We fly supplies and survey instruments to sites that have no runway, and we build our own field equipment. Helicopters cost too much for these trips, and small multicopters can't carry the load or cover the distance. We need a hybrid vertical-take-off fixed-wing unmanned aircraft. It should rise and land on electric power, and cruise on petrol, which every site has.

A crew of two brings it by road, puts it together in the open and flies it from grass or gravel, in sun and rain. Anyone who walks up to it must first be able to disable every propeller at one place outside their reach. One failed electrical supply must not bring it down out of control. Payloads are already built on plates with four M6 screws, at 160 × 210 mm. It is a middle-priced machine: cost matters, but we'll pay for a safe landing. Processes and suppliers are open.

| Need | Target or limit |
|---|---|
| Volume | 60 a year |
| Payload | 50 kg |
| Take-off mass | 250 kg at most |
| Flight time | 2 h with 50 kg, 4 h with 30 kg |
| Cruise speed | 28 m/s at least |
| Hover per flight | 4 min at least |
| Wing load | 3.8 g |
| Routine touchdown | 0.7 m/s, no damage |
| Size ready to fly | 5.2 m long, 7.2 m span at most |
| Longest piece on the road | 4 m |
| Turning blades above ground | 150 mm at least, standing |
| One electrical supply lost | controlled landing, also at full payload |

# The design

**What 225 kg asks for**

I start with mass. My target for the empty aircraft is 142 kg, but the pieces I end up choosing come nearer 155 kg, plus 5 kg of harness. With 50 kg of payload and 15 kg of fuel that makes 225 kg, so I size everything for 225 kg, or 2,207 N. Lead guards and the payload's adapter add 1.5 kg to that, under 1%.

Cruise at 32 m/s, with an assumed lift-to-drag ratio of 8, takes 2,207 / 8 × 32 = 8.8 kW, or 12.6 kW at the shaft with a 70% propeller. Two hours of that is 25 kWh. This settles the first choice. Tilting the lift rotors forward would save a propeller, but they would need those 25 kWh as electricity, or a large generator. I keep lift and cruise apart: a 26 kW boxer drives a pusher directly, and nothing tilts. The price is about 28 kg of lift motors, controllers and propellers that do nothing in cruise.

**Four discs, eight rotors**

Four single rotors leave no way to lose a supply. Eight separate ones, in line on two booms with wing and tail between them, leave only about 0.9 m a disc within 5.2 m: 5.1 m² in all. Four coaxial pairs of 1,422 mm propellers give 6.35 m² and need shorter booms, so I take those.

Ideal hover power is 2,207^1.5 / √(2 × 1.225 × 6.35) = 26 kW, or about 37 kW with losses. Four 12-cell packs of 22 Ah hold 3.9 kWh; four fifths of that lasts five minutes. Torque follows thrust: a motor that gives 620 N at 45 N m needs about 20 N m for its 276 N share. I allow 22, against 24 rated. With the full payload over its rails, the front motors carry about 311 N each and need nearly 25, slightly over their rating. The stronger motors asked for below must be rated for that torque, and their temperature in a full hover must be tested.

The upper motors run from one 89 V bus and the lower ones from another, each with its own packs, 500 A fuse and contactor.

The discs then place the booms. At 1,170 mm from the centre, the lower rear rotors pass the pusher's disc with a little under 50 mm to spare. Lengthwise, the rotor axes stand 2,440 mm apart, which leaves about 172 mm ahead of the wing and 113 mm behind it.

**A wing that comes apart outside the booms**

4.2 m² at a lift coefficient of 1.4 stalls at 25 m/s, which leaves room below a 32 m/s cruise. The seams lie at 1,330 mm, outboard of the booms, so rotor loads never cross a transport joint in the wing. At 3.8 g about a quarter of 8.4 kN acts 0.8 m outside the seam: some 1,660 N m. The carbon joiner, 59.6 mm across with a 2.3 mm wall, bears 290 MPa. I leave it undrilled and lock the wing at a separate torsion pin.

Hand-laid carbon skins would be lighter and stiffer, but every one costs hours of skilled work. I form the skins in ASA instead: one mould serves all 60 aircraft, if the shape has draft and splits cleanly. ASA can't carry the bending, so carbon spars do, and hollow XPS cores keep the skins from buckling. I estimate buckling at 0.8% strain, against 0.3% from load and 0.36% from sun. That margin is thin and must be tested.

The hull is formed in halves with a second seam at the wing's trailing edge. Plywood frames and aluminium longerons stiffen it, and two main frames with aluminium doublers hang it from four M10 wing bolts.

At this volume I don't want injection moulds or extrusion dies. Frames, ribs and plates are laser-cut flat, and curved fittings are printed in PA12. Boom couplings are turned and milled from aluminium; the tubes inside are cut to length and drilled.

**Booms, tail and legs**

A pair at its peak pushes 1,240 N. At 1.06 m from the rear hanger that is 1.3 kN m, or 180 MPa in the 60 × 54 mm centre tube. Where the cables enter I bond a second tube over it.

For the tail I compare a tailplane with two fins against an inverted V. The V steers in pitch and yaw with the same panels and ties the boom ends together, so it wins. It has four ruddervators, each with its own servo.

At cruise, with an assumed hinge coefficient of 0.01 per degree, an aileron at 20° needs 627 Pa × 0.184 m² × 0.15 m × 0.2 = 3.5 N m, and its linkage gives 6 rated. A ruddervator at 25° needs about 1.4 N m and has 4.

Wheels or oleos would add moving parts for vertical landings that don't need to roll. I use two bent 7075 arches instead. Standing, the rear one carries up to 70% of the weight: 772 N a side × 0.4 m gives about 170 MPa through its bolt holes at 12 mm thick. The front one is 10 mm.

**Balance, fuel and wires**

The packs stand in the nose to balance engine and tail. The 37 litre tank lies under the wing, near the centre of mass, so burning fuel hardly moves it. I estimate that centre at 41% of the mean chord empty and 24% loaded, ahead of a neutral point near 52%.

A closed frame parts tank and avionics, and a thin metal wall keeps leaks from the battery bay. The pressure hose crosses the avionics bay in a metal conduit. Each lift motor has its own 125 A fuse and 10 mm² cores, which run inside the wing and booms to connectors at the joints.

Motors, controllers, propellers, engine, servos, packs and carbon tube are bought.

**Building and servicing it**

Frames, tank and longerons are joined in a jig, and the hull's halves close round them. Trays, lead guards, legs and engine follow, then the packs, payload adapter, centre wing, lift booms, tail and outer wings; propellers and hatch come last. The packs go in before the booms and tail, because without them the aircraft nearly tips back over its rear legs. For the same reason they are changed one pair at a time, and a folding prop must stand under each tail boom before any come out. The two props have to come with the aircraft, but aren't in the model yet. They must adjust from 600 to 700 mm, because the booms' undersides are 680 mm up there on unloaded legs, and lower when the legs bend. They need padded forks, a place behind the rear rotors' discs, and flags so that nobody starts with them in place. The hatch opens the nose and payload bay, and a screwed deck panel the avionics.

**Check against the brief**

- Volume: nothing needs high-volume tooling, but the hours for 60 a year aren't worked out. Cost: not costed; parts and labour must be priced before release.
- Payload: 50 kg on the 160 × 210 mm screw pattern is met for loads up to 340 mm long, 260 mm wide and 200 mm high. Straight on the rails, a load centred on its screws would move the aircraft's balance 58 mm forward, so an 8 mm aluminium adapter carries its four screws 260 mm further aft. The load is screwed to it outside, with screws that reach at most 8 mm below the load's plate, as the rails lie right under them; both are lowered in, slid aft under the power tray and screwed to the rails. At 3.8 g each rail takes 932 N over 348 mm, about 140 MPa at most; thrown up at 1 g, the load bends the adapter to 186 MPa. Their 6061-T6 yields at 240 MPa. A longer load would cover the adapter's rear screws. A load whose centre already lies 260 mm behind its screws goes on the rails without the adapter. Battery leads that slant across the opening would leave about 350 mm of it for the 450 mm adapter. I lead them to the hull's side just behind the packs, which leaves 560 mm, enough for the adapter with its load on. Plywood guards screen them to 70 mm short of the power tray, where they turn in to their fuses; there a load still needs care.
- Take-off mass: as drawn, 227 kg by calculation with guards and adapter, 23 kg under the limit. For release it isn't shown until the stronger lift motors and propellers asked for below are added in; to be weighed.
- Flight time: to be tested. At about 6 kg/h, 15 kg of fuel lasts 2.5 h, and a full tank, with up to 38 kg of payload, 4.5 h.
- Cruise speed: 32 m/s, to be tested.
- Hover: five minutes by calculation, to be tested.
- Wing load: not shown. At 3.8 g the joiner bears 290 MPa and the main spar 355 MPa, but no strength is specified for their tube yet; it must be agreed with the supplier before release. The skins are to be tested.
- Touchdown: to be tested. The legs are sized for 0.7 m/s, but their peak stress there must still be worked out. They have no dampers, and I expect the rear one to yield near 1.6 m/s.
- Size: met, 4.68 m long and 6.5 m in span.
- Longest piece: met, the hull with engine at 3.33 m. With its centre wing it is 2.66 m wide, too wide for a normal road body, so that wing has to come off too, and its cables must be undone in the hull. Whether a crew of two can manage this in the open is to be tested. The 89 V cables need keyed, shrouded plugs there instead of screwed lugs, so that nobody opens a bus bar in the rain; they must pass the 32 mm gap between the tank and the front main frame. The wing's control leads need sealed plugs on the tank's side of the closed frame, so that its packed glands stay shut. Until then, taking the wing off safely in the rain is missed. The 89 V twin cores lie only 12 mm apart, so plugs that bear their current have to be chosen, and the cables spread to make room for them.
- Blade clearance: met. The pusher comes lowest, at 229 mm with unloaded legs and, I estimate, about 190 mm when they bend under the full weight.
- Lost supply: missed at full payload. Four rotors give 2,480 N, but the nose-heavy load takes all 620 N of each front one and leaves nothing for control; without the adapter, a load centred on its screws would need about 650 N. A lighter payload restores a reserve only if fuel doesn't take its place: with 38 kg and a full tank, 12 kg merely moves 0.56 m aft, which spares each front rotor about 14 N. For 50 kg the lift motors and propellers must be stronger; how much, and what controllers, packs, booms, wing and legs then need, has to be worked out within the 23 kg left below the mass limit.
- Stop switch: met; it sits on the nose, about 0.46 m outside the nearest disc, and its three poles cut both 89 V contactors and the engine's ignition, fuel pump and starter.
- Rain and sun: seals, drains and bonds are to be tested.
- Grass and gravel: how far the feet sink at full weight, and what the rotors throw up, is to be tested before release.

Two more weak spots remain. The booms are slender: I estimate that 100 N a side moves the tail 21 mm, so the autopilot gets a notch filter, set to the frequency measured on the finished booms. The gap between rotor and pusher must also be measured under load.

The model that follows has neither the stronger lift motors and propellers nor the wing's plugs, nor the props for the tail booms. Next:

1. Settle the lift thrust; this holds up release.
2. Choose the plugs and lay out their cables; this holds it up too.

design.py (build123d, millimetres) builds the pieces and their assembly, and ends with product, the parts list, where each made piece names the folder of its shop programs. Its other words: bodies: what moves as one, the first standing still; joins: how the copies of a body hold; joints: a tree, each at 0 in the pose drawn; loops: pins that close a linkage; cables: drawn only; order: each copy with the way it comes from, and how far; show: about six seconds of the product at work; carries: the load of its use; yearly: how many are made in a year; spec: the ratings, loads, sizes and flows of such a product; drives: what moves each axis; tools: tool points with their payload; balances: it walks, flies, swims or balances. Part 1 of 6:

FILE: design.py
"""Hybrid VTOL fixed-wing UAV: eight electric lift rotors on two booms, a piston pusher, an inverted-V tail."""

from bisect import bisect
from functools import cache
from math import atan, atan2, ceil, copysign, cos, degrees, hypot, pi, radians, sin, sqrt, tan

from build123d import *


# Loads are for 225 kg at take-off: 3.8 g on the wing, 1,240 N at each lift station, touchdown at 0.7 m/s.
# That is 155 kg dry (lead guards and payload adapter add 1.5 kg), 5 kg of harness, and 65 kg of useful load: 50 kg of payload with 15 kg of fuel, or 38 kg with a full tank.
# The centre of mass lies at 41% of the mean chord when empty and at 24% with full payload; the neutral point is at 52%.
# Screws in tapped metal are fitted with medium threadlocker; the wing lock screws have a nylon patch.
# Aircraft axes: X aft from the nose, Y to the right wing, Z up from the plane of the booms.
# Spars and booms are stock carbon tube, and wing and tail are bonded over rigid foam cores; a glass ply keeps carbon off aluminium.
NOSE_UP, BOOM_HEIGHT = 1.75, 832
AIRCRAFT = Pos(0, 0, BOOM_HEIGHT) * Rot(0, NOSE_UP, 0)
GROUND = AIRCRAFT.inverse()
LEFT, RIGHT = SIDES = (-1, 1)
UPPER, LOWER = LEVELS = (1, -1)
BOND, LEAD_IN, SEAL, LINER = 0.15, 0.5, 1, 1.5  # glue line, chamfer of a seat, gasket under a servo cover, wall of a grommet
PITCH = {3: 0.5, 4: 0.7, 5: 0.8, 6: 1.0, 8: 1.25, 10: 1.5}
CLEAR = {3: 3.4, 4: 4.5, 5: 5.5, 6: 6.6, 8: 9, 10: 11}

# Hull rows: X, half width at the chine, Z of chine, top and keel, fullness above and below, lean of the sides above and below
HULL = [
    (0, 12, -120, -113, -127, 2.0, 2.0, 0.15, 0.20),
    (37, 60, -121, -80, -163, 2.0, 2.0, 0.20, 0.30),
    (128, 118, -122, -8, -220, 2.0, 2.2, 0.20, 0.35),
    (280, 176, -120, 85, -271, 2.1, 2.6, 0.20, 0.35),
    (530, 226, -114, 198, -306, 2.2, 3.3, 0.20, 0.33),
    (790, 247, -106, 263, -314, 2.2, 4.0, 0.20, 0.30),
    (1050, 255, -98, 281, -310, 2.2, 4.5, 0.20, 0.28),
    (1260, 255, -92, 263, -304, 2.2, 4.8, 0.20, 0.27),
    (1470, 249, -85, 223, -297, 2.4, 5.0, 0.20, 0.25),
    (1640, 243, -80, 182, -292, 2.7, 5.0, 0.20, 0.23),
    (1790, 236, -75, 147, -287, 3.1, 5.0, 0.20, 0.20),
    (2100, 218, -66, 100, -278, 4.3, 5.0, 0.20, 0.14),
    (2370, 195, -56, 79, -263, 5.5, 5.0, 0.17, 0.05),
    (2600, 163, -43, 69, -235, 6.0, 5.2, 0.05, -0.10),
    (2850, 112, -30, 57, -210, 5.2, 4.6, 0.04, 0.0),
]
# Two flares a side grow out of the taper toward the engine mounts: X of the point, gain in width, and the distances from the chine between which they rise
FLARES = {UPPER: (2590, 0.25, 2, 44), LOWER: (2530, 0.62, 34, 126)}
HULL_WALL, HATCH_WALL, HULL_DRAFT, HULL_JOINT_X, HULL_END = 2.2, 2, 2.6, 2374, HULL[-1][0]
SEAM_Z, SEAM_RISE, SEAM_GAP = -119, 6.5, 0.8
SEAM = Pos(0, 0, SEAM_Z) * Rot(0, -SEAM_RISE, 0)  # the hatch lies on this plane
LIP, LIP_T, LIP_STEM, LIP_NOTCH = 6, 1.2, 1.3, 10  # the hatch seal

# Wing. Rows of the outer panel: Y, leading edge, trailing edge, share of the section's thickness
WING_X, WING_UNDER, CHORD, INCIDENCE, EDGE, EDGE_SLOPE = 1640, 68, 725, 2, 0.6, 18
SKIN, TAIL_SKIN = {UPPER: 1.4, LOWER: 0.9}, 1  # the upper skin is in compression, and in the sun
SEAM_Y, SEAM_PLAY = 1330, 1
PANEL = [(SEAM_Y, 0, CHORD, 1), (3000, 60, 595, 1), (3100, 76, 588, 0.94), (3170, 120, 583, 0.82), (3215, 200, 580, 0.64), (3240, 310, 578, 0.44), (3249, 430, 577, 0.2)]
WING_Z = WING_UNDER + SKIN[LOWER] + EDGE + CHORD * sin(radians(INCIDENCE))
WING = Pos(WING_X, 0, WING_Z) * Rot(0, INCIDENCE, 0)  # chord plane, where the skins part
SEAT_Z, DECK_Z = WING_UNDER - 0.8, 42
DECK_X, DECK_SIZE, DECK_RIM, DECK_T, DECK_FOAM, DECK_GAP, DECK_BOSS, DECK_PITCH = 2565, (366, 200), 20, 2.5, 3, 2.2, (9, 1.8), 78
DECK_SCREWS = [(DECK_X + a * DECK_PITCH, b * (DECK_SIZE[1] - DECK_RIM) / 2) for a in range(-2, 3) for b in SIDES]
DECK_CUTTER, DECK_CUTTER_OFF = 100, 30  # the opening under the panel has round ends
LATCH_X, PATCH, POCKET, POCKET_R, POCKET_DEEP, POCKET_WALL, POCKET_FLOOR, POCKET_FLANGE = 1344, (130, 66, 1.5), (52, 88), 10, 12, 2, 3, 7
HOOK_Y, HOOK_Z, HOOK_T, HOOK_TENON, TONGUE = 172, -86, 6, (-10, 3.5), 44

# Wing structure, X from the leading edge
SPAR_X, SPAR_Z, SPAR_D, SLEEVE_D, JOINER_D, JOINER_WALL, JOINER_DEPTH, SLEEVE_END = 230, 112, 68, 63, 60, 2.5, 400, 2456
PIN_X, PIN_Z, PIN_D, PIN_L, PIN_FLANGE, REAR_SPAR_D = 560, 92, 20, 150, (24, 4), 23
TIP_SPAR_X, TIP_SPAR_Z, LIGHT_SPAR_D, LIGHT_SPAR_WALL = 165, 106, 30, 1.3
LOCK_Y, LOCK_D, LOCK_T, LOCK_BELOW, LOCK_W, JOINER_LEAD = 1280, 8, 16, 19, 30, (0.3, 3)
PLY, RIB_ALLOY, TUBE_PLAY, SPAR_RING = 4, 2, 0.4, (82, 5)
NOSE_LAP, BEAD, WEEP_D, WEEP_AHEAD, WEEP_YS = 11, 8, 4, 18, (250, 1230, 1700, 3100)
BLOCK, BOLT_XS, BOLT_Y, WING_BLOCK_L = 25, (170, 495), 120, 48
BOOM_Y, HANGER_XS, HANGER_BOLT_Y, BOOM_BLOCK_L, EYE_X, EYE_Z = 1170, (100, 495), 22, 90, 292, 154
BLOCK_Z, BLOCK_POCKET, EYE_POCKET_Y = WING_UNDER + SKIN[LOWER] + 0.05 + BLOCK / 2, 14, 20
WING_BOLTS = [(x, side * BOLT_Y) for side in SIDES for x in BOLT_XS]
HANGER_BOLTS = [(x, side * BOOM_Y + way * HANGER_BOLT_Y) for side in SIDES for x in HANGER_XS for way in SIDES]
WING_PORT, HANGER_PORT, EYE_PORT, LOCK_PORT, SKIN_BUSH_D = 20, 16, 22, 16, 24
LOOM_X, LOOM_Z, LOOM_RUN, LOOM_SLOT, LOOM_HOLE = 370, 111, 17, (84, 32), 32
FORE, AFT = ENDS = (-1, 1)
LOOM_XS, RISER_YS = {FORE: LOOM_X - 24, AFT: LOOM_X + 24}, {FORE: 20, AFT: 50}
HARD_RIB_YS = [middle + way * (length + RIB_ALLOY) / 2 for middle, length in ((BOLT_Y, WING_BLOCK_L), (BOOM_Y, BOOM_BLOCK_L)) for way in SIDES]
END_RIB_Y = SEAM_Y - PLY / 2
PANEL_Y = SEAM_Y + SEAM_PLAY
PANEL_RIB_YS = [PANEL_Y, PANEL_Y + 70, 1755, 2100, SLEEVE_END - 6, 2730, 3005]
CORE_NOSE, CORE_TAIL, CORE_GLUE, CORE_PLAY, CORE_DUCT_D = NOSE_LAP + 3, 30, 0.2, 1.5, 24
CORE_WALL, CELL_W, CELL_NOSE, CELL_TAIL = 6, 88, 28, 80
BESIDE_RING, BESIDE_RIB = RIB_ALLOY / 2 + SPAR_RING[1] + 0.5, RIB_ALLOY / 2 + CORE_PLAY
CENTRE_CORES = {  # from Y, to Y
    "Middle core": (BESIDE_RING - HARD_RIB_YS[0], HARD_RIB_YS[0] - BESIDE_RING),
    "Root box core": (HARD_RIB_YS[0] + BESIDE_RIB, HARD_RIB_YS[1] - BESIDE_RIB),
    "Centre core": (HARD_RIB_YS[1] + BESIDE_RING, HARD_RIB_YS[2] - BESIDE_RING),
    "Boom box core": (HARD_RIB_YS[2] + BESIDE_RIB, HARD_RIB_YS[3] - BESIDE_RIB),
    "End core": (HARD_RIB_YS[3] + BESIDE_RING, SEAM_Y - PLY - CORE_GLUE),
}

# Control surfaces, hinged just under the outer skin
AILERON_Y, AILERON_L, AILERON_CHORD, AILERON_T, AILERON_HINGE, AILERON_THROW, AILERON_DROOP = 2377, 1225, 150, 42, 36.5, 20, 14
RUDDER_L, RUDDER_THROW, RUDDER_DROOP, END_GAP = 554, 25, 20, 2
BEVEL, KNUCKLE, LEAF, LEAF_T, HINGE_L = 32, 2.5, 13, 1.2, 60
SPAR_FACE = KNUCKLE + 0.1
SERVO_Y, SERVO_X, SERVO_SIZE, ARM, ARM_Y, ARM_T = 2260, -85, (62, 42, 26), 30, 21, 4
COVER_X, COVER_SIZE, COVER_T, WINDOW, FRAME_T = -95, (108, 72), 1.5, (84, 56), 3
COVER_SCREWS = [(COVER_X + a * (COVER_SIZE[0] / 2 - 6), b * (COVER_SIZE[1] / 2 - 6)) for a in SIDES for b in SIDES]
SERVO_SCREWS = [(SERVO_X - 38, -16), (SERVO_X + 6, -16), (SERVO_X - 38, 6)]
SERVO_Z, BESIDE_SERVO, SERVO_RIB_L = SERVO_SIZE[2] / 2 - SEAL, COVER_SIZE[1] / 2 + BOND, 180
ROD_Z, LINK_W, LINK_L, LINK_PIN, ROD_L, HORN_T = SERVO_Z - ARM, 6, 21, 4, 60, 6

# Booms
TUBE, TUBE_WALL, CENTRE_WALL, FIT, TUBE_NOSE, TUBE_PORT = 60, 2, 3, 0.1, 90, 36
ROTOR_XS, SADDLE_XS, SADDLE_W = (755, 3195), (1600, 2422), 76
SLEEVE_L, SLEEVE_MID_D, SLEEVE_GRIP, SPIGOT_D, SPIGOT_L, SLEEVE_BORE, SPIGOT_BORE = 306, 84, 90, 70, 90, 56, 64
SLEEVE_CONE = [(SLEEVE_MID_D, 58), (75, 70), (67, 141), (71, 146), (71, 152), (69, SLEEVE_L / 2)]  # shoulder, cone and bead: diameter, and distance from the middle
SLEEVE_FLAT, SCALLOP_FLOOR, SCALLOP_W, SCALLOP_ZS = 39, 37.5, 20, (-28, 0, 28)
SLEEVE_BOLTS, UPRIGHT_BOLTS, SLEEVE_LOCKS, BOLT_SEAT, LOCK_SEAT = (-133, -80, 80, 133), (-107, 107), (-20, 20), 33, 37.5
TIE, TIE_SCREWS = (30, 122, 3), [(a * 8, b * 54) for a in SIDES for b in ENDS]
COLLAR_X, COLLAR_L, COLLAR_D, COLLAR_THREAD, COLLAR_PITCH, COLLAR_GRIP = 3707, 64, 72, 66, 1.5, 60
COLLAR_BORE, COLLAR_PILOT, COLLAR_FACE, COLLAR_LIP = 50, 54, 20, 26
HANGER_W, HANGER_T, HANGER_HOLE, HANGER_HOLE_Z = 72, 20, 24, 49
BOOM_DOUBLER_D, BOOM_DOUBLER_L = 64, 130

# Lift stations, about the middle of their boom
PLATE_L, PLATE_W, PLATE_T, MOUNT_Z = 140, 70, 10, 63
CLAMP_W, CLAMP_T, CLAMP_R, CLAMP_BORE, SLIT, PINCH_Y, PINCH_Z = 108, 12, 24, TUBE + 0.04, 3, 43, 29  # the pinch screw is tightened to 5 N m
PLATE_SCREW_Y, MOTOR_SQUARE, ESC_SCREW_X, FAIRING_SCREW_Z = 16, 50, 50, -32
CLAMP_POCKET_D, CLAMP_POCKETS = 18, [(0, 44), (-30, 40), (-28, -43), (0, -44), (28, -43)]
FAIRING_X, FAIRING_WALL, FAIRING_LONG, FAIRING_SHORT, CONE_L, CONE_TIP, FAIRING_DRAFT = 70.5, 1.6, 174, 136, 188, 12, 1.5
MOTOR_D, MOTOR_TOP, HUB_Z, HUB_T, CAP_D, CAP_T, PROP_D, PROP_CIRCLE, PILOT = 156, 146, 170, 20, 54, 4, 1422, 36, 12
MOTOR_BASE = [(0, 0), (84, 0), (84, 13), (MOTOR_D - 6, 25), (MOTOR_D - 6, 29), (0, 29)]  # diameter and height of its neck and dish
STATIONS = [(x, side) for x in ROTOR_XS for side in SIDES]
BLADE_ANGLES = [(36, 32), (-11, -44), (-32, 0), (-8, 3)]

# Tail. A panel's axes: X from its leading edge, Y up its slope from the boom, Z through it
TAIL_X, TAIL_CHORD, TAIL_SLOPE, TAIL_RISE, TAIL_NOSE, TAIL_HALF, TAIL_HINGE_X = 4172, 460, 38.6, 855, 130, 23, 335
TAIL_FROM, TAIL_SPAN, APEX_R, TAIL_SERVO_YS = 185, 2 * RUDDER_L + 3 * END_GAP, 110, (420, 975)
POD_D, POD_XS, POD_GRIP, POD_WALL = 66, (-114, 255, 505), 240, 1.4
KNEE_D, KNEE_WALL, KNEE_DEPTH, PEG_X, PEG_D, PEG_L = 27, 1.5, 90, 215, 20, 7
TAIL_SPAR_YS, TAIL_WIRE_X, TAIL_RIB_YS = (45, 1330), 168, sorted([TAIL_FROM + BOND, 740, TAIL_FROM + TAIL_SPAN - BOND - PLY, *[y + BESIDE_SERVO for y in TAIL_SERVO_YS]])

# Legs, on the ground's axes
LEG_XS, LEG_TOP, LEG_TS, LEG_SLOPE, LEG_SHOULDER, LEG_WIDTHS = (1185, 2237), 486, (10, 12), 58, 132, (88, 66)
LEG_R = 9 * max(LEG_TS)  # the least that hard 7075 plate bears
LEG_BOLTS = [(a * 24, b * 56) for a in SIDES for b in SIDES]
LEG_PAD, LEG_WINDOW, LEG_BLOCK_Z, BACKING_T = (88, 170), (58, 80), 510, 8
LEG_BUSH, LEG_BUSH_HOLE = (12, 2.5), 12.3
CHEEK_T, CHEEK_HIGH = 5, 18  # of the front block's forks round the payload rails
SOLE, FOOT_HIGH, FOOT_WALL, TOE_Y, TOE_W, TOE_T, TOE_R, INSTEP_R, FOOT_EDGE_R = 4, 27, 2.5, 496, 100, 5, 16, 40, 1
AERIAL_X, AERIAL_Y, AERIAL_L = 1355, 24, 215
BREATHER_X, BREATHER_Z, BREATHER_D = 2760, -140, 16
RADAR_X, RADAR_Y, PITOT_X, PITOT_Z, STOP_X, STOP_Z, STOP_D = 1480, -45, 380, -190, 200, -165, 16
FILL_X, FILL_Y, FILL_D, VENT_D = 2340, 35, 16, 8
FUEL_DRAIN_XS, RAIN_DRAIN_XS, DRAIN_Y, FUEL_DRAIN_D, RAIN_DRAIN_D = (1616, 1812, 2166, 2305), (284, 428, 688, 988, 1100, 1300), 22, 10, 6
CONE_DRAIN = (2392, 60)  # out of the fuel drains' wake
DATA_XS, DATA_W, DATA_T = (305, 445), 180, 0.5

# Inside the hull
BEAM, BEAM_L, BEAM_SCREW_YS, BEAM_TOP = (20, 30), 52, (-16, 16), WING_UNDER - 0.05
BEAM_SCREW_DROP, WASHER_T, DOUBLER_T, DOUBLER_Z, LOOM_WINDOW = 19, 1.6, 2, -100, 176
BEAM_SCREWS = [(side * BOLT_Y + y, BEAM_TOP - BEAM_SCREW_DROP) for side in SIDES for y in BEAM_SCREW_YS]
FRAME_PLY, MAIN_PLY, FIREWALL_T = 6, 9, 2
FRAME_XS, FORMER_XS = (440, 700, 1000, 1243, 1600), (430, 1120)
MAIN_FRAME_XS = (WING_X + BOLT_XS[0] - BEAM[0] / 2 - DOUBLER_T - MAIN_PLY, WING_X + BOLT_XS[1] + BEAM[0] / 2 + DOUBLER_T)
JOINT_FRAME_X, FIREWALL_X = HULL_JOINT_X - FRAME_PLY, HULL_END - FIREWALL_T
BULKHEAD_FOOT = (GROUND * Pos(LEG_XS[1], 0, LEG_BLOCK_Z + BACKING_T)).position
BULKHEAD_X = round(BULKHEAD_FOOT.X - FRAME_PLY / 2)
BAY_HALF, NOSE_HALF, BAY_Z, DUCT_Y, DUCT_Z, DUCT_D = 168, 157, -251, 184, -50, 26
FRONT_DUCT_Y = 196  # the hull hangs on the front main frame's sides, so the ducts pass through their middle
RAIL, RAIL_WALL, RAIL_Y, RAIL_X, RAIL_NUT_XS, RAIL_NUT_D = 20, 1.5, 105, 690, (1060, 1220), 9
ADAPTER, ADAPTER_T, LOAD_SHIFT = (450, 240), 8, 260
ADAPTER_X = (sum(RAIL_NUT_XS) + LOAD_SHIFT) / 2
ADAPTER_SCREWS = [(x - ADAPTER_X, side * RAIL_Y) for side in SIDES for x in RAIL_NUT_XS]
GUARD_Y, GUARD_Z, GUARD_BLOCK = BAY_HALF - 18, -90, (29, 42)  # outer face and foot of the battery leads' guards
GUARD_XS = [FRAME_XS[1] + FRAME_PLY + BOND, FRAME_XS[2] - BOND - MAIN_PLY, FRAME_XS[3] - BOND - MAIN_PLY]
LONGERON_T, LONGERON_RISE, LONGERON_OFFSET, CLEAT, CLEAT_SCREW_Y = 3, 2.2, 15, (18, 30, 8), 10
LONGERON = [(FRAME_XS[1] - 4, 9), (FRAME_XS[3], 12), (MAIN_FRAME_XS[0], 22), (MAIN_FRAME_XS[1], 16), (HULL_JOINT_X, 13), (2740, 13)]  # X, width
TAPE_W, TAPE_T, TAPE_XS = 25, 0.3, {"Front keel tape": (60, 1145), "Middle keel tape": (1243, 2197), "Rear keel tape": (2295, 2840)}
DECK_TAPE_XS = 2732, 2844
BRACE_Y, BRACE_TONGUE, BRACE_TOP = 66, 24, -140
FUEL_WALL_T, FUEL_WALL_Z, FUEL_WALL_LAP = 0.5, 10, 10
PUMP, PUMP_X, PUMP_Y, PUMP_PORT_Y, PUMP_BARB, PUMP_PLATE_T = (44, 110, 44), 2305, 41, 35, 14, 4
PUMP_Z, HOSE_D = BRACE_TOP + BOND + PUMP_PLATE_T, 12
CONDUIT_D, CONDUIT_WALL, CONDUIT_Y, CONDUIT_KNEE_X, CONDUIT_BEND, CONDUIT_R, CONDUIT_PROUD = 16, 1, 100, 2730, 60, 64, 6
BAY_GLAND_Y, BAY_GLAND_ZS, SIDE_DUCT_OUT, SIDE_DUCT_Z = 125, {UPPER: -5, LOWER: DUCT_Z}, 30, -120
LEDGE, LEDGE_Y, TRAY_XS, TRAY_Z, TRAY_T = (12, 8), 186, (1270, 1590), -32, 4
TRAY_SCREWS = [(x, side * LEDGE_Y) for side in SIDES for x in (TRAY_XS[0] + 20, TRAY_XS[1] - 20)]
SHELF_Z, SHELF_HALF, SHELF_T, TAB_Y, TAB_W, TAB_L = -110, 98, 4, 55, 40, 4
TANK, TANK_Z, TANK_R, TANK_END_R, TANK_WALL, NECK_D, NECK_L, DIP_L = (556, 320, 232), -121, 56, 24, 3, 50, 56, 330
CUSHION, PAD, TANK_PAD_Y = 3, (30, 40, 4), 112
TANK_X = BULKHEAD_X - PAD[2] - TANK[0] / 2
PACK, PACK_X, FLOOR_Z = (173, 116, 237), 478, -222  # the packs stand on end in the nose, where they balance engine and tail
PACK_STOP, PACK_STOP_X, PACK_GAP, TEE_NUT_D = (16, 50, 12), 68, 0.2, 7.5
PACK_XS, PACK_YS = [PACK_X + end * (PACK[0] + PACK_GAP) / 2 for end in ENDS], [side * (PACK[1] + PACK_GAP) / 2 for side in SIDES]
PACK_LEAD_YS = 21, 95  # a pack's two leads leave it on either side of its strap
FLOOR, FLOOR_SEAT, CRADLE_X, CRADLE_T = [(266, 80), (305, 110), (345, 120), (710, 120)], FLOOR_Z - FRAME_PLY - BOND, 296, 10  # X and half width
STRAP_T, STRAP_W, STRAP_R, STRAP_FOOT, STRAP_HOLE = 2, 30, 2, 30, 19
TANK_STRAP, PACK_STRAP = (TANK[1] + 8, MAIN_FRAME_XS[0] - TANK_X + TANK[0] / 2 + PAD[2]), (2 * (PACK[0] + CUSHION) + PACK_GAP, PACK[2] + PAD[2])
BUS_X, BUS_PITCH, BUS_BAR, BUS_POST, BUS_POST_Y, BUS_IN_Y, BUS_OUT_YS = 1536, 24, (12, 276, 5), (14, 18), 130, 100, {FORE: 30, AFT: 56}
BUS_XS, BUS_TOP = [BUS_X + (k - 1.5) * BUS_PITCH for k in range(4)], TRAY_Z + BUS_POST[1] + BUS_BAR[2]
BUS_COVER, BUS_COVER_WALL, BUS_EAR_Y = (102, 286, 95), 1.5, 150
LUG_T, FEED_LUG_T, LUG_REACH, LUG_HIGH, FEED_D, BRANCH_D, FEED_Z, BRANCH_Z = 2, 3, 13, 12, 13, 6, 52, 54
LIMITER = (11, 24)  # the fuse that is the barrel of each plus lead's lug
BOARD_AT, BOARD_SIZE, BOARD_T, STANDOFF = (2598, 0), (160, 150), 1.6, 8
BOARD_HOLES = [(a * (BOARD_SIZE[0] / 2 - 5), b * (BOARD_SIZE[1] / 2 - 5)) for a in SIDES for b in SIDES]
BOARD_PLUGS = {
    "left tail": (-72, -38), "left aileron": (-72, -13), "right aileron": (-72, 9), "right tail": (-72, 37),
    "left stop": (72, 50), "right stop": (72, 37), "engine stop": (72, 24), "ignition": (71, 11), "starter": (71, -2), "throttle": (72, -22), "radio": (71, -46),
    "battery": (-48, 66), "generator": (-11, 66), "charger": (18, 66), "left contactor": (34, 66), "right contactor": (49, 66), "pump": (63, 66),
    "autopilot": (-46, -64), "standby": (-13, -64), "nose sensors": (8, -64), "level probe": (25, -64), "rear receiver": (40, -64), "radar": (57, -64),
}
EAR, EAR_T, CONNECTOR_L = 7, 4, 14
UNITS = {  # size, and the places of its copies
    "Main fuse": ((64, 30, 30), [(1330, side * 135, TRAY_Z) for side in SIDES]),
    "Contactor": ((56, 56, 72), [(1430, side * 135, TRAY_Z) for side in SIDES]),
    "Avionics battery": ((130, 70, 45), [(1355, 0, TRAY_Z)]),
    "Charger": ((60, 44, 22), [(1330, 76, TRAY_Z)]),
    "Satellite receiver": ((46, 46, 18), [(1330, -76, TRAY_Z), (2456, 0, SHELF_Z)]),
    "Autopilot": ((80, 56, 30), [(2456, -62, SHELF_Z)]),
    "Radio": ((80, 56, 24), [(2456, 62, SHELF_Z)]),
    "Ignition unit": ((96, 66, 30), [(2750, -56, SHELF_Z)]),
    "Generator regulator": ((96, 76, 40), [(2750, 44, SHELF_Z)]),
}
HOOKED, HOOK_PLAY = ("Ignition unit", "Generator regulator"), 0.4  # their aft ends lie under the deck, and hook under the shelf
EARS = {name: [(-size[0] / 2 - EAR, way * 16) if name in HOOKED else (way * (size[0] / 2 + EAR), 0) for way in SIDES] for name, (size, _) in UNITS.items()}
UNIT_SCREWS = [(x + dx, y + dy, z) for name, (_, places) in UNITS.items() for x, y, z in places for dx, dy in EARS[name]]
PUMP_EARS = [(0, way * (PUMP[1] / 2 + EAR)) for way in SIDES]
UNIT_SCREWS += [(BUS_X, side * BUS_EAR_Y, TRAY_Z) for side in SIDES] + [(PUMP_X, PUMP_Y + y, PUMP_Z) for _, y in PUMP_EARS]

# Engine, Z from the crankshaft
CRANK_Z, ISOLATOR, ENGINE_PLATE_T, ENGINE_SQUARE = -70, (40, 30), 8, 90
ENGINE = Pos(0, 0, CRANK_Z)
MOUNTS, STUD_L = {UPPER: (105, 85), LOWER: (130, -85)}, 20
ISOLATORS = [(side * y, z) for y, z in MOUNTS.values() for side in SIDES]
ENGINE_BOLTS = [(a * ENGINE_SQUARE / 2, b * ENGINE_SQUARE / 2) for a in SIDES for b in SIDES]
ENGINE_X = HULL_END + ISOLATOR[1] + ENGINE_PLATE_T
CASE_XS, CYLINDER_XS, CARB_XS, SILENCER_Y, SILENCER_Z, FILTER_Z, PLUG_Y = (2935, 3190, 3252), (3005, 3120), (3018, 3124), 100, 104, 176, 176
CASE_D, CASE_HALF, INTAKE_Z, PORT_Z, STARTER_Z = 116, 56, 78, 58, -90
FINS, FIN_Y, FIN_PITCH, FIN_T = (84, 92, 100, 106, 110, 112, 112, 112, 110, 106), 72, 7.5, 2.5  # across each, from the cylinder's foot
GLANDS, GLAND_D = [(-45, 96), (-45, -100), (45, -100), (0, -100)], 22  # throttle, ignition left and right, starter
FUEL_WAY_Z = 100
THROTTLE_Z, THROTTLE_SERVO, THROTTLE_EAR_Y, THROTTLE_D, COUPLER_X, COUPLER = 150, (40, 20), 25, 6, 2902, (16, 24)
FLANGE_X, FLANGE_D, FLANGE_CIRCLE, PUSHER_D, PUSHER_HUB, PUSHER_CAP_T, PUSHER_PILOT, PUSHER_ANGLE = 3278, 84, 60, 864, 40, 6, 25, -32


# ---------------------------------------------------------------- sculpted forms

def blend(rows, knots, at):
    """The row at a place between the given ones, on a smooth curve through them."""
    k = min(max(bisect(knots, at) - 1, 0), len(rows) - 2)

    def slopes(i):
        a, b = max(i - 1, 0), min(i, len(rows) - 2)
        before, after = knots[a + 1] - knots[a], knots[b + 1] - knots[b]
        return [((q - p) * after / before + (s - r) * before / after) / (before + after) for p, q, r, s in zip(rows[a], rows[a + 1], rows[b], rows[b + 1])]

    step = knots[k + 1] - knots[k]
    t = (at - knots[k]) / step
    return [(1 + 2 * t) * (1 - t) ** 2 * a + t * (1 - t) ** 2 * step * p + t * t * (3 - 2 * t) * b + t * t * (t - 1) * step * q
            for a, b, p, q in zip(rows[k], rows[k + 1], slopes(k), slopes(k + 1))]


def curve(points):
    return Edge.make_spline([Vector(p) for p in points], parameters=list(range(len(points))))


def outline(*runs):
    """A closed wire: each list of points is a smooth curve, each single point a corner, with straight lines between."""
    runs = [[Vector(p) for p in run] if isinstance(run, list) else [Vector(run)] for run in runs]
    edges = []
    for run, following in zip(runs, runs[1:] + runs[:1]):
        if len(run) > 1:
            edges.append(curve(run))
        if (run[-1] - following[0]).length > 1e-6:
            edges.append(Edge.make_line(run[-1], following[0]))
    return Wire(edges)


def block(x0, x1, y0, y1, z0, z1):
    return Solid.make_box(abs(x1 - x0), abs(y1 - y0), abs(z1 - z0), Plane((min(x0, x1), min(y0, y1), min(z0, z1))))


def root_of(function, low, high):
    """Where a function that changes sign between low and high is zero."""
    rising = function(low) < 0
    for _ in range(30):
        middle = (low + high) / 2
        low, high = (middle, high) if (function(middle) < 0) == rising else (low, middle)
    return low


def mitre(a, b):
    return (a + b) / (1 + a.dot(b))


@cache
def hull_row(x):
    return blend(HULL, [sqrt(row[0] + 3) for row in HULL], sqrt(max(x, -2) + 3))


def hull_surface(x, level, t):
    """The outer face at X: t runs from 0 on the chine to 1 on the centre line."""
    _, half, chine, top, keel, full_up, full_down, lean_up, lean_down = hull_row(x)
    high, full, lean = (top - chine, full_up, lean_up) if level == UPPER else (chine - keel, full_down, lean_down)
    c, s = cos(t * pi / 2), sin(t * pi / 2)
    r = (abs(c) ** full + abs(s) ** full) ** (-1 / full)
    crown = tan(radians(HULL_DRAFT)) * half * min(max(full - 3, 0), 1)
    point, gain, foot, crest = FLARES[level]
    run = max(x - point, 0) / (HULL_END - point)
    rise = min(max((high * r * s - foot * run) / ((crest - foot) * (0.4 + 0.6 * run)), 0), 1)
    flare = 1 + gain * run ** 1.8 * rise * rise * (3 - 2 * rise)
    return Vector(x, (half - lean * high * r * s) * r * c * flare, chine + level * r * s * (high - crown * flare * r * c))


def hull_normal(x, level, t):
    along = hull_surface(x + 0.05, level, t) - hull_surface(x - 0.05, level, t)
    around = hull_surface(x, level, t + 1e-4) - hull_surface(x, level, t - 1e-4)
    return around.cross(along).normalized() * level


def hull_point(x, level, t, depth=0.0):
    """The point in the plane X that lies a depth under the outer face."""
    source = x
    for _ in range(3 if depth else 1):
        way = hull_normal(source, level, t)
        if t in (0, 1):
            way = mitre(way, Vector(way.X, -way.Y, way.Z) if t else hull_normal(source, -level, 0))
        point = hull_surface(source, level, t) - way * depth
        source = x + way.X * depth
    return Vector(x, 0 if t == 1 else point.Y, point.Z)


@cache
def hull_quarter(x, level, depth, flared):
    count = 42 if flared else 14
    return [hull_point(x, level, k / count, depth) for k in range(count + 1)]


def flipped(points):
    return [Vector(p.X, -p.Y, p.Z) for p in points]


def stations(x0, x1):
    """Sections crowd toward the nose, and at both ends."""
    a, b = sqrt(x0 + 3), sqrt(x1 + 3)
    count = max(round((b - a) / 1.2), 12 if x1 > FLARES[LOWER][0] else 4)
    return [round((a + (b - a) * k / count) ** 2 - 3, 6) for k in (0, 0.1, 0.4, *range(1, count), count - 0.4, count - 0.1, count)]


@cache
def hull_half(x0, x1, depth=0.0, past=0.0):
    """The right half of the hull as a solid; with past, it runs on over the centre plane with a flare."""
    wires = []
    for x in stations(x0, x1):
        up, down = (hull_quarter(x, level, depth, x1 > FLARES[LOWER][0]) for level in LEVELS)
        skirt = [down[-1] + Vector(0, -past, -past / 20), up[-1] + Vector(0, -past, past / 20)] if past else []
        wires.append(outline(up[::-1], down, *skirt))
    return Solid.make_loft(wires)


@cache
def hull_cap(x0, x1, level, depth=0.0, past=0.0):
    """The hull above or below its chine as a solid, both sides in one."""
    wires = []
    for x in stations(x0, x1):
        quarter = hull_quarter(x, level, depth, x1 > FLARES[LOWER][0])
        skirt = [quarter[0] + Vector(0, past / 10, -level * past)] if past else []
        wires.append(outline(quarter + flipped(quarter[-2::-1]), *flipped(skirt), *skirt))
    return Solid.make_loft(wires)


def hull_face(x, depth, thick=0.0):
    """The section (Y, Z) that a plate from X to X + thick can have inside the hull."""
    runs = []
    for level in LEVELS:
        pairs = zip(*[hull_quarter(at, level, depth, x >= HULL_JOINT_X) for at in (x, x + thick)])
        runs.append([(min(a.Y, b.Y), a.Z if k == 0 else level * min(level * a.Z, level * b.Z)) for k, (a, b) in enumerate(pairs)])
    up, down = runs
    return Face(outline(up, [(-y, z) for y, z in up[::-1]], [(-y, z) for y, z in down], down[::-1]))


@cache
def wing_row(y):
    """Leading edge, trailing edge and thickness share at Y."""
    root, knee, tip = PANEL[0], PANEL[1], PANEL[-1][0]
    taper = lambda at: [a + (b - a) * (at - root[0]) / (knee[0] - root[0]) for a, b in zip(root, knee)]
    if y <= knee[0]:
        return taper(y)[1:] if y > SEAM_Y - 20 else root[1:]
    rows = [taper(knee[0] - 1), *PANEL[1:]]
    return blend(rows, [-sqrt(tip + 1 - row[0]) for row in rows], -sqrt(tip + 1 - y))[1:]


def wing_surface(y, level, t):
    """The inner face of a wing skin, about the chord plane: t runs from 0 at the nose to 1 at the trailing edge. NACA 4412 above, flat below."""
    nose, tail, share = wing_row(y)
    chord, u = tail - nose, t * t
    if level == UPPER:
        thickness = 0.6 * (0.2969 * t - 0.126 * u - 0.3516 * u ** 2 + 0.2843 * u ** 3 - 0.1036 * u ** 4)
        high = thickness + 0.04 * (1 - ((u - 0.4) / (0.4 if u < 0.4 else 0.6)) ** 2)
    else:
        high = (1 - u) * tan(radians(INCIDENCE)) * sin(min(t / 0.33, 1) * pi / 2)
    return Vector(nose + chord * u, y, level * (share * chord * high + EDGE * sin(min(t / 0.33, 1) * pi / 2)))


def wing_point(y, level, t, out=0.0, square=False):
    """The same, moved out along the normal; square keeps it in the plane Y."""
    along = Vector(0, 1, 0) if square else wing_surface(y + 0.05, level, t) - wing_surface(y - 0.05, level, t)
    around = wing_surface(y, level, t + 1e-4) - wing_surface(y, level, t - 1e-4)
    point = wing_surface(y, level, t) + around.cross(along).normalized() * level * out
    return point if t else Vector(point.X, point.Y, 0)


def wing_curve(y, level, out=0.0, square=True):
    return [wing_point(y, level, k / 24, out, square) for k in range(25)]


def wing_wire(points, level, past):
    """Closes half a section over the trailing edge's wedge and along the chord plane, or past it."""
    nose, tail, run = points[0], points[-1], 1 / tan(radians(EDGE_SLOPE))
    heel = Vector(tail.X + run * abs(tail.Z), tail.Y, 0)
    skirt = [heel + Vector(run * past, 0, -level * past), nose + Vector(-past / 10, 0, -level * past)]
    return outline(points, *skirt if past else [heel])


@cache
def centre_half(level, half_span, out=0.0, past=0.0):
    return Solid.make_loft([wing_wire([p + Vector(0, half_span * k / 4, 0) for p in wing_curve(0, level, out)], level, past) for k in range(-4, 5)])


def panel_sections(level, start, out):
    """They crowd toward the tip."""
    tip, count, sections = PANEL[-1][0], 30, []
    for k in range(count + 1):
        y = tip - (tip - start) * (0.985 * (1 - k / count) ** 2.4 + 0.015 * (1 - k / count))
        sections.append(wing_curve(y, level, out, square=k == 0))
    return sections[:-1] + [[Vector(p.X, tip + 0.8 * out, p.Z) for p in sections[-1]]]


@cache
def panel_half(level, start, out=0.0, past=0.0):
    """The upper or lower half of the right outer wing as a solid."""
    return Solid.make_loft([wing_wire(points, level, past) for points in panel_sections(level, start, out)])


def wing_face(y, out, thick=0.0):
    """The section (X from the leading edge, Z) that a rib from Y to Y + thick can have."""
    place = Pos(-WING_X, 0, 0) * WING
    up, down = ([(place * Pos(p)).position for p in wing_curve(y + thick, level, out)] for level in LEVELS)
    return Face(outline([(p.X, p.Z) for p in down], [(p.X, p.Z) for p in up[::-1]]))


def across(x):
    """The plane at X whose sketch axes are Y and Z."""
    return Plane.YZ.offset(x)


def along_x(d, x0, x1, y=0.0, z=0.0):
    return Solid.make_cylinder(d / 2, abs(x1 - x0), Plane((min(x0, x1), y, z), z_dir=(1, 0, 0)))


def along_y(d, y0, y1, x=0.0, z=0.0):
    return Solid.make_cylinder(d / 2, abs(y1 - y0), Plane((x, min(y0, y1), z), z_dir=(0, 1, 0)))


def along_z(d, z0, z1, x=0.0, y=0.0):
    return Solid.make_cylinder(d / 2, abs(z1 - z0), Plane((x, y, min(z0, z1))))


def hole(at, way, d, depth, tapped=False, flat=False):
    """A hole that is drilled in a jig; a tapped one is drilled three pitches deeper at its core size."""
    return {"at": Vector(at), "way": Vector(way).normalized(), "d": d, "depth": depth, "tapped": tapped, "flat": flat}


def bores(holes):
    """The rooms of such holes."""
    rooms = []
    for h in holes:
        r, core, deep = h["d"] / 2, h["d"] / 2, h["depth"]
        steps = [(0, 0), (r, 0), (r, deep)]
        if h["tapped"]:
            core, deep = r - PITCH[h["d"]] / 2, deep + 3 * PITCH[h["d"]]
            steps += [(core, h["depth"]), (core, deep)]
        steps.append((0, deep + (0 if h["flat"] else 0.6 * core)))
        plane = Plane(h["at"], z_dir=h["way"])
        rooms.append(Solid.revolve(Face(Wire.make_polygon([plane.from_local_coords((a, 0, b)) for a, b in steps])), 360, Axis(h["at"], h["way"])))
    return rooms


def spot(place, *point):
    return (place * Pos(*point)).position


def heading(place, *way):
    return spot(place, *way) - place.position


def hull_at(x, level, y=None, z=None, depth=0.0):
    """The point on the hull at X and either Y or Z, and the normal there, pointing out."""
    t = root_of(lambda t: hull_surface(x, level, t).Z - z if y is None else hull_surface(x, level, t).Y - abs(y), 0, 1)
    return hull_surface(x, level, t) - hull_normal(x, level, t) * depth, hull_normal(x, level, t)


def on_hull(side, x, level, **where):
    point, normal = hull_at(x, level, **where) if side == RIGHT else flipped(hull_at(x, level, **where))
    return Plane(point, Vector(1, 0, 0) - normal * normal.X, normal).location


AERIAL_PLACE = on_hull(RIGHT, AERIAL_X, LOWER, y=AERIAL_Y)
RADAR_PLACE = on_hull(LEFT, RADAR_X, LOWER, y=RADAR_Y)
VENT_PLACE = on_hull(RIGHT, FILL_X, LOWER, y=FILL_Y)
FILL_PLACE = on_hull(LEFT, FILL_X, LOWER, y=FILL_Y)
STOP_PLACE = on_hull(RIGHT, STOP_X, LOWER, z=STOP_Z)  # worked from ahead of the nose, clear of all nine discs
BREATHER_PLACE = on_hull(LEFT, BREATHER_X, LOWER, z=BREATHER_Z)
PITOT_PLACE = on_hull(RIGHT, PITOT_X, LOWER, z=PITOT_Z)
DECK_PLACES = [on_hull(RIGHT if y > 0 else LEFT, x, UPPER, y=y) for x, y in DECK_SCREWS]


def aileron_seat(side):
    """On the wing's flat underside below the middle of the hinge: X aft, Y along the hinge, Z into the wing."""
    def under(y, ahead):
        return spot(WING, wing_row(y)[1] - ahead, side * y, -EDGE - ahead * tan(radians(INCIDENCE)) - SKIN[LOWER])

    origin = under(AILERON_Y, AILERON_CHORD)
    span, aft = (under(AILERON_Y + 100, AILERON_CHORD) - origin) * side, under(AILERON_Y, 0) - origin
    return Plane(origin, span.cross(aft.cross(span)), aft.cross(span)).location


# ---------------------------------------------------------------- hull skins

def through_skin(place, d):
    return hole(spot(place, 0, 0, 4), heading(place, 0, 0, -1), d, 9, flat=d > 25)


def drain_holes(side):
    """At the low end of each bay. The larger ones also air the bays that hold fuel."""
    return [through_skin(on_hull(side, x, LOWER, y=DRAIN_Y), d) for xs, d in ((RAIN_DRAIN_XS, RAIN_DRAIN_D), (FUEL_DRAIN_XS, FUEL_DRAIN_D)) for x in xs]


def hull_holes(side):
    legs = [hole(spot(GROUND, x + dx, dy, LEG_TOP), heading(GROUND, 0, 0, 1), LEG_BUSH_HOLE, 24) for x in LEG_XS for dx, dy in LEG_BOLTS if dy * side > 0]
    fittings = {LEFT: [(RADAR_PLACE, 32), (FILL_PLACE, FILL_D + 0.3)],
                RIGHT: [(AERIAL_PLACE, CLEAR[8]), (VENT_PLACE, VENT_D), (PITOT_PLACE, CLEAR[8]), (STOP_PLACE, STOP_D + 0.3)]}
    return legs + [through_skin(*fitting) for fitting in fittings[side]] + drain_holes(side)


@cache
def latch_place(side):
    """On the floor of the latch's pocket, where the seam crosses it."""
    skin, up = on_hull(side, LATCH_X, UPPER, z=seam_height(LATCH_X) - SEAM_GAP / 2), heading(SEAM, 0, 0, 1)
    out = heading(skin, 0, 0, 1)
    return Plane(skin.position - Vector(0, POCKET_DEEP / out.Y, 0), up.cross(out), out).location


def pocket_face(grow=0.0):
    """The pocket's outline as seen from the side, on the centre plane."""
    return pocket_plane() * rounded(POCKET[0] + 2 * grow, POCKET[1] + 2 * grow, POCKET_R + grow)


def pocket_plane():
    return SEAM * Pos(spot(SEAM.inverse() * latch_place(RIGHT), 0, 0, 0).X, 0, 0) * Rot(90, 0, 0)


def pocket_room(grow=0.0, under=60.0):
    """The right pocket as a solid, which reaches so far under its floor."""
    return Solid.extrude(pocket_face(grow), (0, 300, 0)).split(Plane(latch_place(RIGHT)).offset(-under), Keep.TOP)


def pocket_holes(level):
    return [latch_place(RIGHT) * along_z(CLEAR[3], -2 * POCKET_FLOOR, 1, x, y) for x, y in LATCH_SCREWS[level]]


def make_hull_pocket(side):
    """The lower half of the latch's recess: its rim is flush with the skin, and its flange is bonded behind it."""
    inside = lambda depth: hull_cap(LATCH_X - PATCH[0], LATCH_X + PATCH[0], UPPER, depth)
    with BuildPart() as pocket:
        add(pocket_room(POCKET_WALL, POCKET_FLOOR) & inside(0))
        flange = (pocket_room(POCKET_WALL + POCKET_FLANGE) & inside(HULL_WALL + BOND)) - inside(HULL_WALL + POCKET_FLOOR)
        add(flange.split(Plane(SEAM).offset(-LIP - LEAD_IN), Keep.BOTTOM))
        add([pocket_room(under=0), *pocket_holes(LOWER)], mode=Mode.SUBTRACT)
        split(bisect_by=Plane(SEAM).offset(-SEAM_GAP), keep=Keep.BOTTOM)
        if side == LEFT:
            mirror(about=Plane.XZ, mode=Mode.REPLACE)
    return pocket.part


def make_latch_patch(side):
    """The upper half of the recess, with a flange that is bonded on the hatch over its whole face."""
    length, high, thick = PATCH
    over = lambda height: hull_cap(LATCH_X - length, LATCH_X + length, UPPER, -height)
    with BuildPart() as patch:
        extrude(pocket_plane() * rounded(length, 2 * high, 4), 300, dir=(0, 1, 0))
        add(over(BOND), mode=Mode.SUBTRACT)
        add(pocket_room(POCKET_WALL, POCKET_FLOOR))
        add(over(BOND + thick), mode=Mode.INTERSECT)
        add([pocket_room(under=0), *pocket_holes(UPPER)], mode=Mode.SUBTRACT)
        split(bisect_by=Plane(SEAM), keep=Keep.TOP)
        if side == LEFT:
            mirror(about=Plane.XZ, mode=Mode.REPLACE)
    return patch.part


def hatch_notch(side):
    """Seen square to the seam: the room for the recess, which the patch covers."""
    inner = hull_at(LATCH_X, UPPER, z=seam_height(LATCH_X) + POCKET[1] / 2 + 10, depth=HATCH_WALL)[0].Y
    return rounded(POCKET[0] + 2 * POCKET_WALL + 4, 60, POCKET_R, (SEAM.inverse() * pocket_plane()).position.X, side * (round(inner) + 30))


@cache
def hull_side_blank():
    with BuildPart() as side:
        add(hull_half(0, HULL_JOINT_X - BOND))
        add(hull_half(HULL_WALL, HULL_JOINT_X + 10, HULL_WALL, 6), mode=Mode.SUBTRACT)
        split(bisect_by=Plane(SEAM).offset(-SEAM_GAP), keep=Keep.BOTTOM)
        split(bisect_by=Plane.XY.offset(SEAT_Z), keep=Keep.BOTTOM)
        add(pocket_room(POCKET_WALL + 2 * BOND), mode=Mode.SUBTRACT)
        split(bisect_by=Plane.ZX.offset(BOND), keep=Keep.TOP)
    return side.part


def make_hull_side(side):
    blank = hull_side_blank()
    with BuildPart() as shell:
        add(handed(blank, side))
        add(bores(hull_holes(side)), mode=Mode.SUBTRACT)
    return shell.part


def cone_holes(side):
    x, y = CONE_DRAIN
    return [through_skin(on_hull(side, x, LOWER, y=y), RAIN_DRAIN_D)] + deck_holes()[side == RIGHT::2] + [through_skin(BREATHER_PLACE, BREATHER_D + 0.3)] * (side == LEFT)


def deck_cutter_ends():
    """X and Z of the side cutter that opens the deck, at both ends of its way."""
    half, chord = DECK_SIZE[0] / 2 - DECK_RIM - 1, sqrt((DECK_CUTTER / 2) ** 2 - DECK_CUTTER_OFF ** 2)
    return [(DECK_X + end * (half - chord), hull_row(DECK_X + end * half)[3] + DECK_CUTTER_OFF) for end in ENDS]


def make_tail_cone(side):
    with BuildPart() as cone:
        add(hull_half(HULL_JOINT_X, HULL_END))
        add(hull_half(HULL_JOINT_X - 10, HULL_END + 10, HULL_WALL, 6), mode=Mode.SUBTRACT)
        with BuildSketch(Plane.XZ):
            SlotArc(Edge.make_line(*deck_cutter_ends()), DECK_CUTTER)
        extrude(amount=DECK_SIZE[1] / 2 - DECK_RIM, both=True, mode=Mode.SUBTRACT)
        split(bisect_by=Plane.ZX.offset(BOND), keep=Keep.TOP)
        if side == LEFT:
            mirror(about=Plane.XZ, mode=Mode.REPLACE)
        add(bores(cone_holes(side)), mode=Mode.SUBTRACT)
    return cone.part


def rounded(length, width, radius, x=0.0, y=0.0):
    face = Face.make_rect(length, width, Plane((x, y, 0)))
    return face.fillet_2d(radius, face.vertices())


def deck_window():
    return rounded(DECK_SIZE[0] - 2 * DECK_RIM, DECK_SIZE[1] - 2 * DECK_RIM, 12, DECK_X)


def deck_holes():
    return [through_skin(place * Pos(0, 0, 1.5), CLEAR[4]) for place in DECK_PLACES]

@cache
def hatch_rear_edge():
    """Seen square to the seam: where the hatch ends on the wing's upper skin."""
    wing = [spot(WING, *wing_point(0, UPPER, k / 200, SKIN[UPPER] + 1.2)) for k in range(2, 140)]

    def over_wing(x, t):
        k = min(max(bisect([p.X for p in wing], x), 1), len(wing) - 1)
        a, b = wing[k - 1], wing[k]
        return hull_point(x, UPPER, t, HATCH_WALL).Z - a.Z - (b.Z - a.Z) * (x - a.X) / (b.X - a.X)

    rim = [hull_point(root_of(lambda x: over_wing(x, t), WING_X, WING_X + 300), UPPER, t, HATCH_WALL) for t in (1, 0.92, 0.84, 0.76, 0.69, 0.63, 0.58, 0.545)]
    rim = [spot(SEAM.inverse(), *p) for p in rim]
    nose = spot(SEAM.inverse() * WING, -SKIN[UPPER] - 2, 0, 0).X
    half = [(p.X, p.Y) for p in rim] + [(nose, rim[-1].Y + 22), (nose, rim[-1].Y + 45), (nose, rim[-1].Y + 70)]
    return Edge.make_spline([Vector(x, -y) for x, y in half[:0:-1]] + [Vector(p) for p in half])


def make_hatch():
    edge = hatch_rear_edge()
    a, b = edge @ 0, edge @ 1
    waste = Face(Wire([edge, *Wire.make_polygon([b, b + Vector(400, 0), a + Vector(400, 0), a], close=False).edges()]))
    with BuildPart() as hatch:
        add(SEAM.inverse() * hull_cap(0, WING_X + 180, UPPER))
        add(SEAM.inverse() * hull_cap(HATCH_WALL, WING_X + 190, UPPER, HATCH_WALL, 8), mode=Mode.SUBTRACT)
        split(bisect_by=Plane.XY, keep=Keep.TOP)
        extrude([waste, *map(hatch_notch, SIDES)], 300, both=True, mode=Mode.SUBTRACT)
    return hatch.part


def handed(right, side):
    return right if side == RIGHT else right.mirror(Plane.XZ)


@cache
def right_hatch_seal():
    seam, end, face = Plane(SEAM), WING_X - LIP, HULL_WALL + 0.05
    skin = hull_half(0, end + 5) - hull_half(face, end + 10, face, 6)
    rims = [skin.split(seam.offset(-SEAM_GAP), Keep.BOTTOM), skin.split(seam.offset(LIP_STEM - SEAM_GAP), Keep.TOP)]
    with BuildPart() as seal:
        add(hull_half(LEAD_IN, end, LEAD_IN))
        add(hull_half(face + LIP_T, end + 10, face + LIP_T, 6), mode=Mode.SUBTRACT)
        split(bisect_by=seam.offset(-LIP), keep=Keep.TOP)
        split(bisect_by=seam.offset(LIP), keep=Keep.BOTTOM)
        split(bisect_by=Plane.ZX.offset(BOND), keep=Keep.TOP)
        add([*rims, pocket_room(POCKET_WALL + LEAD_IN)], mode=Mode.SUBTRACT)
        add(pocket_room(POCKET_WALL + LEAD_IN).translate((-LIP - 4, 0, 0)).split(seam, Keep.TOP), mode=Mode.SUBTRACT)  # the hatch slides forward as it lifts
        stem = pocket_room(POCKET_WALL + 1, POCKET_FLOOR) & hull_cap(LATCH_X - PATCH[0], LATCH_X + PATCH[0], UPPER, 2 * LEAD_IN)  # it alone runs round the latch's recess
        add(stem.split(seam.offset(-SEAM_GAP), Keep.TOP).split(seam.offset(LIP_STEM - SEAM_GAP), Keep.BOTTOM) - pocket_room(under=0))
    return seal.part


def make_hatch_seal(side):
    """A T on its side, bonded inside the hull's rim. The hatch squeezes its sponge stem by 38 %, with about 190 N in all, and laps its upper lip."""
    right = right_hatch_seal()
    with BuildPart() as seal:
        add(handed(right, side))
    return seal.part


# ---------------------------------------------------------------- wing and tail skins

def weep_hole(y):
    """Drains the bays beside it, which meet behind the ribs' ends."""
    return hole((wing_row(abs(y))[1] - WEEP_AHEAD, y, -5), (0, 0, 1), WEEP_D, 6)


def centre_skin_holes(level):
    """Bolts, lifting eyes, lock screws and cable ways, on the chord plane's axes."""
    ports = (WING_PORT, HANGER_PORT) if level == UPPER else (SKIN_BUSH_D, SKIN_BUSH_D)
    bolts = [(x, y, d) for places, d in zip((WING_BOLTS, HANGER_BOLTS), ports) for x, y in places]
    others = [(EYE_X, BOOM_Y, EYE_PORT)] if level == UPPER else [(PIN_X, LOCK_Y, LOCK_PORT)] + [(LOOM_XS[end], y, LOOM_HOLE) for end in ENDS for y in (RISER_YS[end], BOOM_Y)]
    holes = [weep_hole(side * y) for y in WEEP_YS for side in SIDES if y < SEAM_Y and level == LOWER]
    for x, y, d in bolts + [(x, side * y, d) for x, y, d in others for side in SIDES]:
        z = spot(WING, *wing_surface(0, level, sqrt(x / CHORD))).Z + level * 6
        holes.append(hole(spot(WING.inverse(), WING_X + x, y, z), heading(WING.inverse(), 0, 0, -level), d, 11, flat=True))
    return holes


def on_wing(x, y):
    """In the middle of the centre wing's upper skin, with its Z axis pointing out."""
    point = lambda t, out: spot(WING, *wing_point(0, UPPER, t, out, square=True)) + Vector(0, y, 0)
    t = root_of(lambda t: point(t, SKIN[UPPER] / 2).X - WING_X - x, 0.1, 1)
    return Plane(point(t, SKIN[UPPER] / 2), z_dir=point(t, SKIN[UPPER]) - point(t, 0)).location


def make_centre_skin(level):
    with BuildPart() as skin:
        add(centre_half(level, SEAM_Y, SKIN[level]))
        add(centre_half(level, SEAM_Y + 10, past=4), mode=Mode.SUBTRACT)
        split(bisect_by=Plane.XY.offset(level * BOND / 2), keep=Keep.TOP if level == UPPER else Keep.BOTTOM)
        add(bores(centre_skin_holes(level)), mode=Mode.SUBTRACT)
    return skin.part


def panel_cutouts(level):
    """In plan on the chord plane, right wing: the aileron's bay and, below, the servo's window."""
    seat = WING.inverse() * aileron_seat(RIGHT)
    aft, origin = heading(seat, 1, 0, 0), spot(seat, 0, 0, AILERON_T if level == UPPER else 0)
    plan = Pos(origin.X, origin.Y) * Rot(0, 0, degrees(atan2(aft.Y, aft.X)))
    bay = rounded(200, AILERON_L + 2 * END_GAP, 2.5, 100 - SPAR_FACE)
    return [plan * bay] + [plan * rounded(*WINDOW, 5, COVER_X, SERVO_Y - AILERON_Y)] * (level == LOWER)


def cover_holes(seat):
    return [hole(spot(seat, x, y, -3), heading(seat, 0, 0, 1), CLEAR[3], 6) for x, y in COVER_SCREWS]


def panel_skin_holes(side):
    return cover_holes(WING.inverse() * AILERONS[side == RIGHT].servo) + [weep_hole(side * y) for y in WEEP_YS if y > SEAM_Y]


@cache
def right_panel_skin(level):
    with BuildPart() as skin:
        add(panel_half(level, PANEL_Y, SKIN[level]))
        add(panel_half(level, SEAM_Y - 10, past=4), mode=Mode.SUBTRACT)
        split(bisect_by=Plane.XY.offset(level * BOND / 2), keep=Keep.TOP if level == UPPER else Keep.BOTTOM)
        extrude(panel_cutouts(level), 100, both=True, mode=Mode.SUBTRACT)
    return skin.part


def make_panel_skin(level, side):
    right = right_panel_skin(level)
    with BuildPart() as skin:
        add(handed(right, side))
        if level == LOWER:
            add(bores(panel_skin_holes(side)), mode=Mode.SUBTRACT)
    return skin.part


# The tail's section inside the skin is an ellipse with straight flanks to the trailing edge.
TAIL_TURN = root_of(lambda a: -cos(a) * (TAIL_CHORD - TAIL_NOSE) / TAIL_NOSE + sin(a) * EDGE / TAIL_HALF - 1, pi / 2, pi)
TAIL_WEDGE = degrees(atan(-TAIL_HALF / TAIL_NOSE / tan(TAIL_TURN)))
TAIL_CUT = TAIL_HINGE_X - SPAR_FACE


def tail_flank(x, out):
    return EDGE + (TAIL_CHORD - x) * tan(radians(TAIL_WEDGE)) + out / cos(radians(TAIL_WEDGE))


def tail_face(out, end=TAIL_CHORD):
    """The section (X, thickness) up to X = end, grown by out."""
    nose = []
    for k in range(-16, 17):
        a = TAIL_TURN * k / 16
        normal = Vector(-cos(a) / TAIL_NOSE, sin(a) / TAIL_HALF).normalized()
        nose.append(Vector(TAIL_NOSE * (1 - cos(a)), TAIL_HALF * sin(a)) + normal * out)
    return Face(outline(nose[::-1], (end, -tail_flank(end, out)), (end, tail_flank(end, out))))


def tail_body(out, y0, y1, end=TAIL_CHORD):
    return Solid.extrude(Plane.XZ.offset(-y0) * tail_face(out, end), (0, y1 - y0, 0))


def tail_windows(side):
    x = TAIL_HINGE_X + COVER_X + 1.5
    return [rounded(*WINDOW, 5, x, side * y) for y in TAIL_SERVO_YS]


def tail_skin_holes(side):
    place = tail_panel(side) * (OVER if side == LEFT else Pos())
    return [h for y in TAIL_SERVO_YS for h in cover_holes(place.inverse() * rudder_seat(side, y))]


def make_tail_skin(side=None):
    """The outer skin, or with a side that panel's inner skin."""
    way = side or 1
    with BuildPart() as skin:
        add(tail_body(TAIL_SKIN, way * (TAIL_FROM + BOND), way * (TAIL_FROM + TAIL_SPAN - BOND), TAIL_CUT))
        add(tail_body(0, 0, way * 2 * TAIL_SPAN), mode=Mode.SUBTRACT)
        split(bisect_by=Plane.XY.offset(BOND), keep=Keep.TOP)
        if side:
            extrude(tail_windows(side), 50, both=True, mode=Mode.SUBTRACT)
            add(bores(tail_skin_holes(side)), mode=Mode.SUBTRACT)
    return skin.part


def make_deck_layer(above, thick, window=False):
    """The panel, or with the window its seal. Bosses under the screws set the squeeze."""
    x0, x1 = DECK_X - DECK_SIZE[0] / 2, DECK_X + DECK_SIZE[0] / 2
    with BuildPart() as layer:
        extrude(Pos(0, 0, DECK_Z) * rounded(*DECK_SIZE, 10, DECK_X), 60, dir=(0, 0, 1))
        add(hull_cap(x0 - 10, x1 + 10, UPPER, -above - thick), mode=Mode.INTERSECT)
        add(hull_cap(x0 - 10, x1 + 10, UPPER, -above), mode=Mode.SUBTRACT)
        if window:
            extrude(deck_window(), 200, dir=(0, 0, 1), mode=Mode.SUBTRACT)
            add([place * along_z(DECK_BOSS[0] + 0.5, -2, thick + 2) for place in DECK_PLACES], mode=Mode.SUBTRACT)
        else:
            add([place * along_z(DECK_BOSS[0], above - DECK_BOSS[1], above + 1) for place in DECK_PLACES])
            add(bores(deck_holes()), mode=Mode.SUBTRACT)
    return layer.part


def under_wing():
    """A glue line below the centre wing, from its nose to where the underside is flat."""
    return [spot(WING, *p) for p in wing_curve(0, LOWER, SKIN[LOWER] + 0.35)[:17]]


def over_wing(half_span):
    """All that lies above that line."""
    under = [p - Vector(0, half_span, 0) for p in under_wing()]
    aft, up = under[-1] + Vector(CHORD, 0, 0), Vector(0, 0, 200)
    return Solid.extrude(Face(outline(under, aft, aft + up, under[0] + up)), (0, 2 * half_span, 0))


def make_wing_fillet(side):
    """Closes the wedge between the hull's rim and the wing's nose."""
    with BuildPart() as wedge:
        add(block(WING_X + 1.5, WING_X + 46, side * 160, side * 220, SEAT_Z + 2 * BOND, WING_Z))
        add(hull_cap(WING_X - 20, WING_X + 70, UPPER), mode=Mode.INTERSECT)
        add(Pos(-0.3, 0, 0.2) * over_wing(250), mode=Mode.SUBTRACT)  # the glue line opens toward the nose
    return wedge.part


def data_plate_arc():
    points = [spot(WING, *wing_point(0, UPPER, sqrt(x / CHORD), SKIN[UPPER] + BOND)) for x in (DATA_XS[0], sum(DATA_XS) / 2, DATA_XS[1])]
    return Edge.make_three_point_arc(*points)
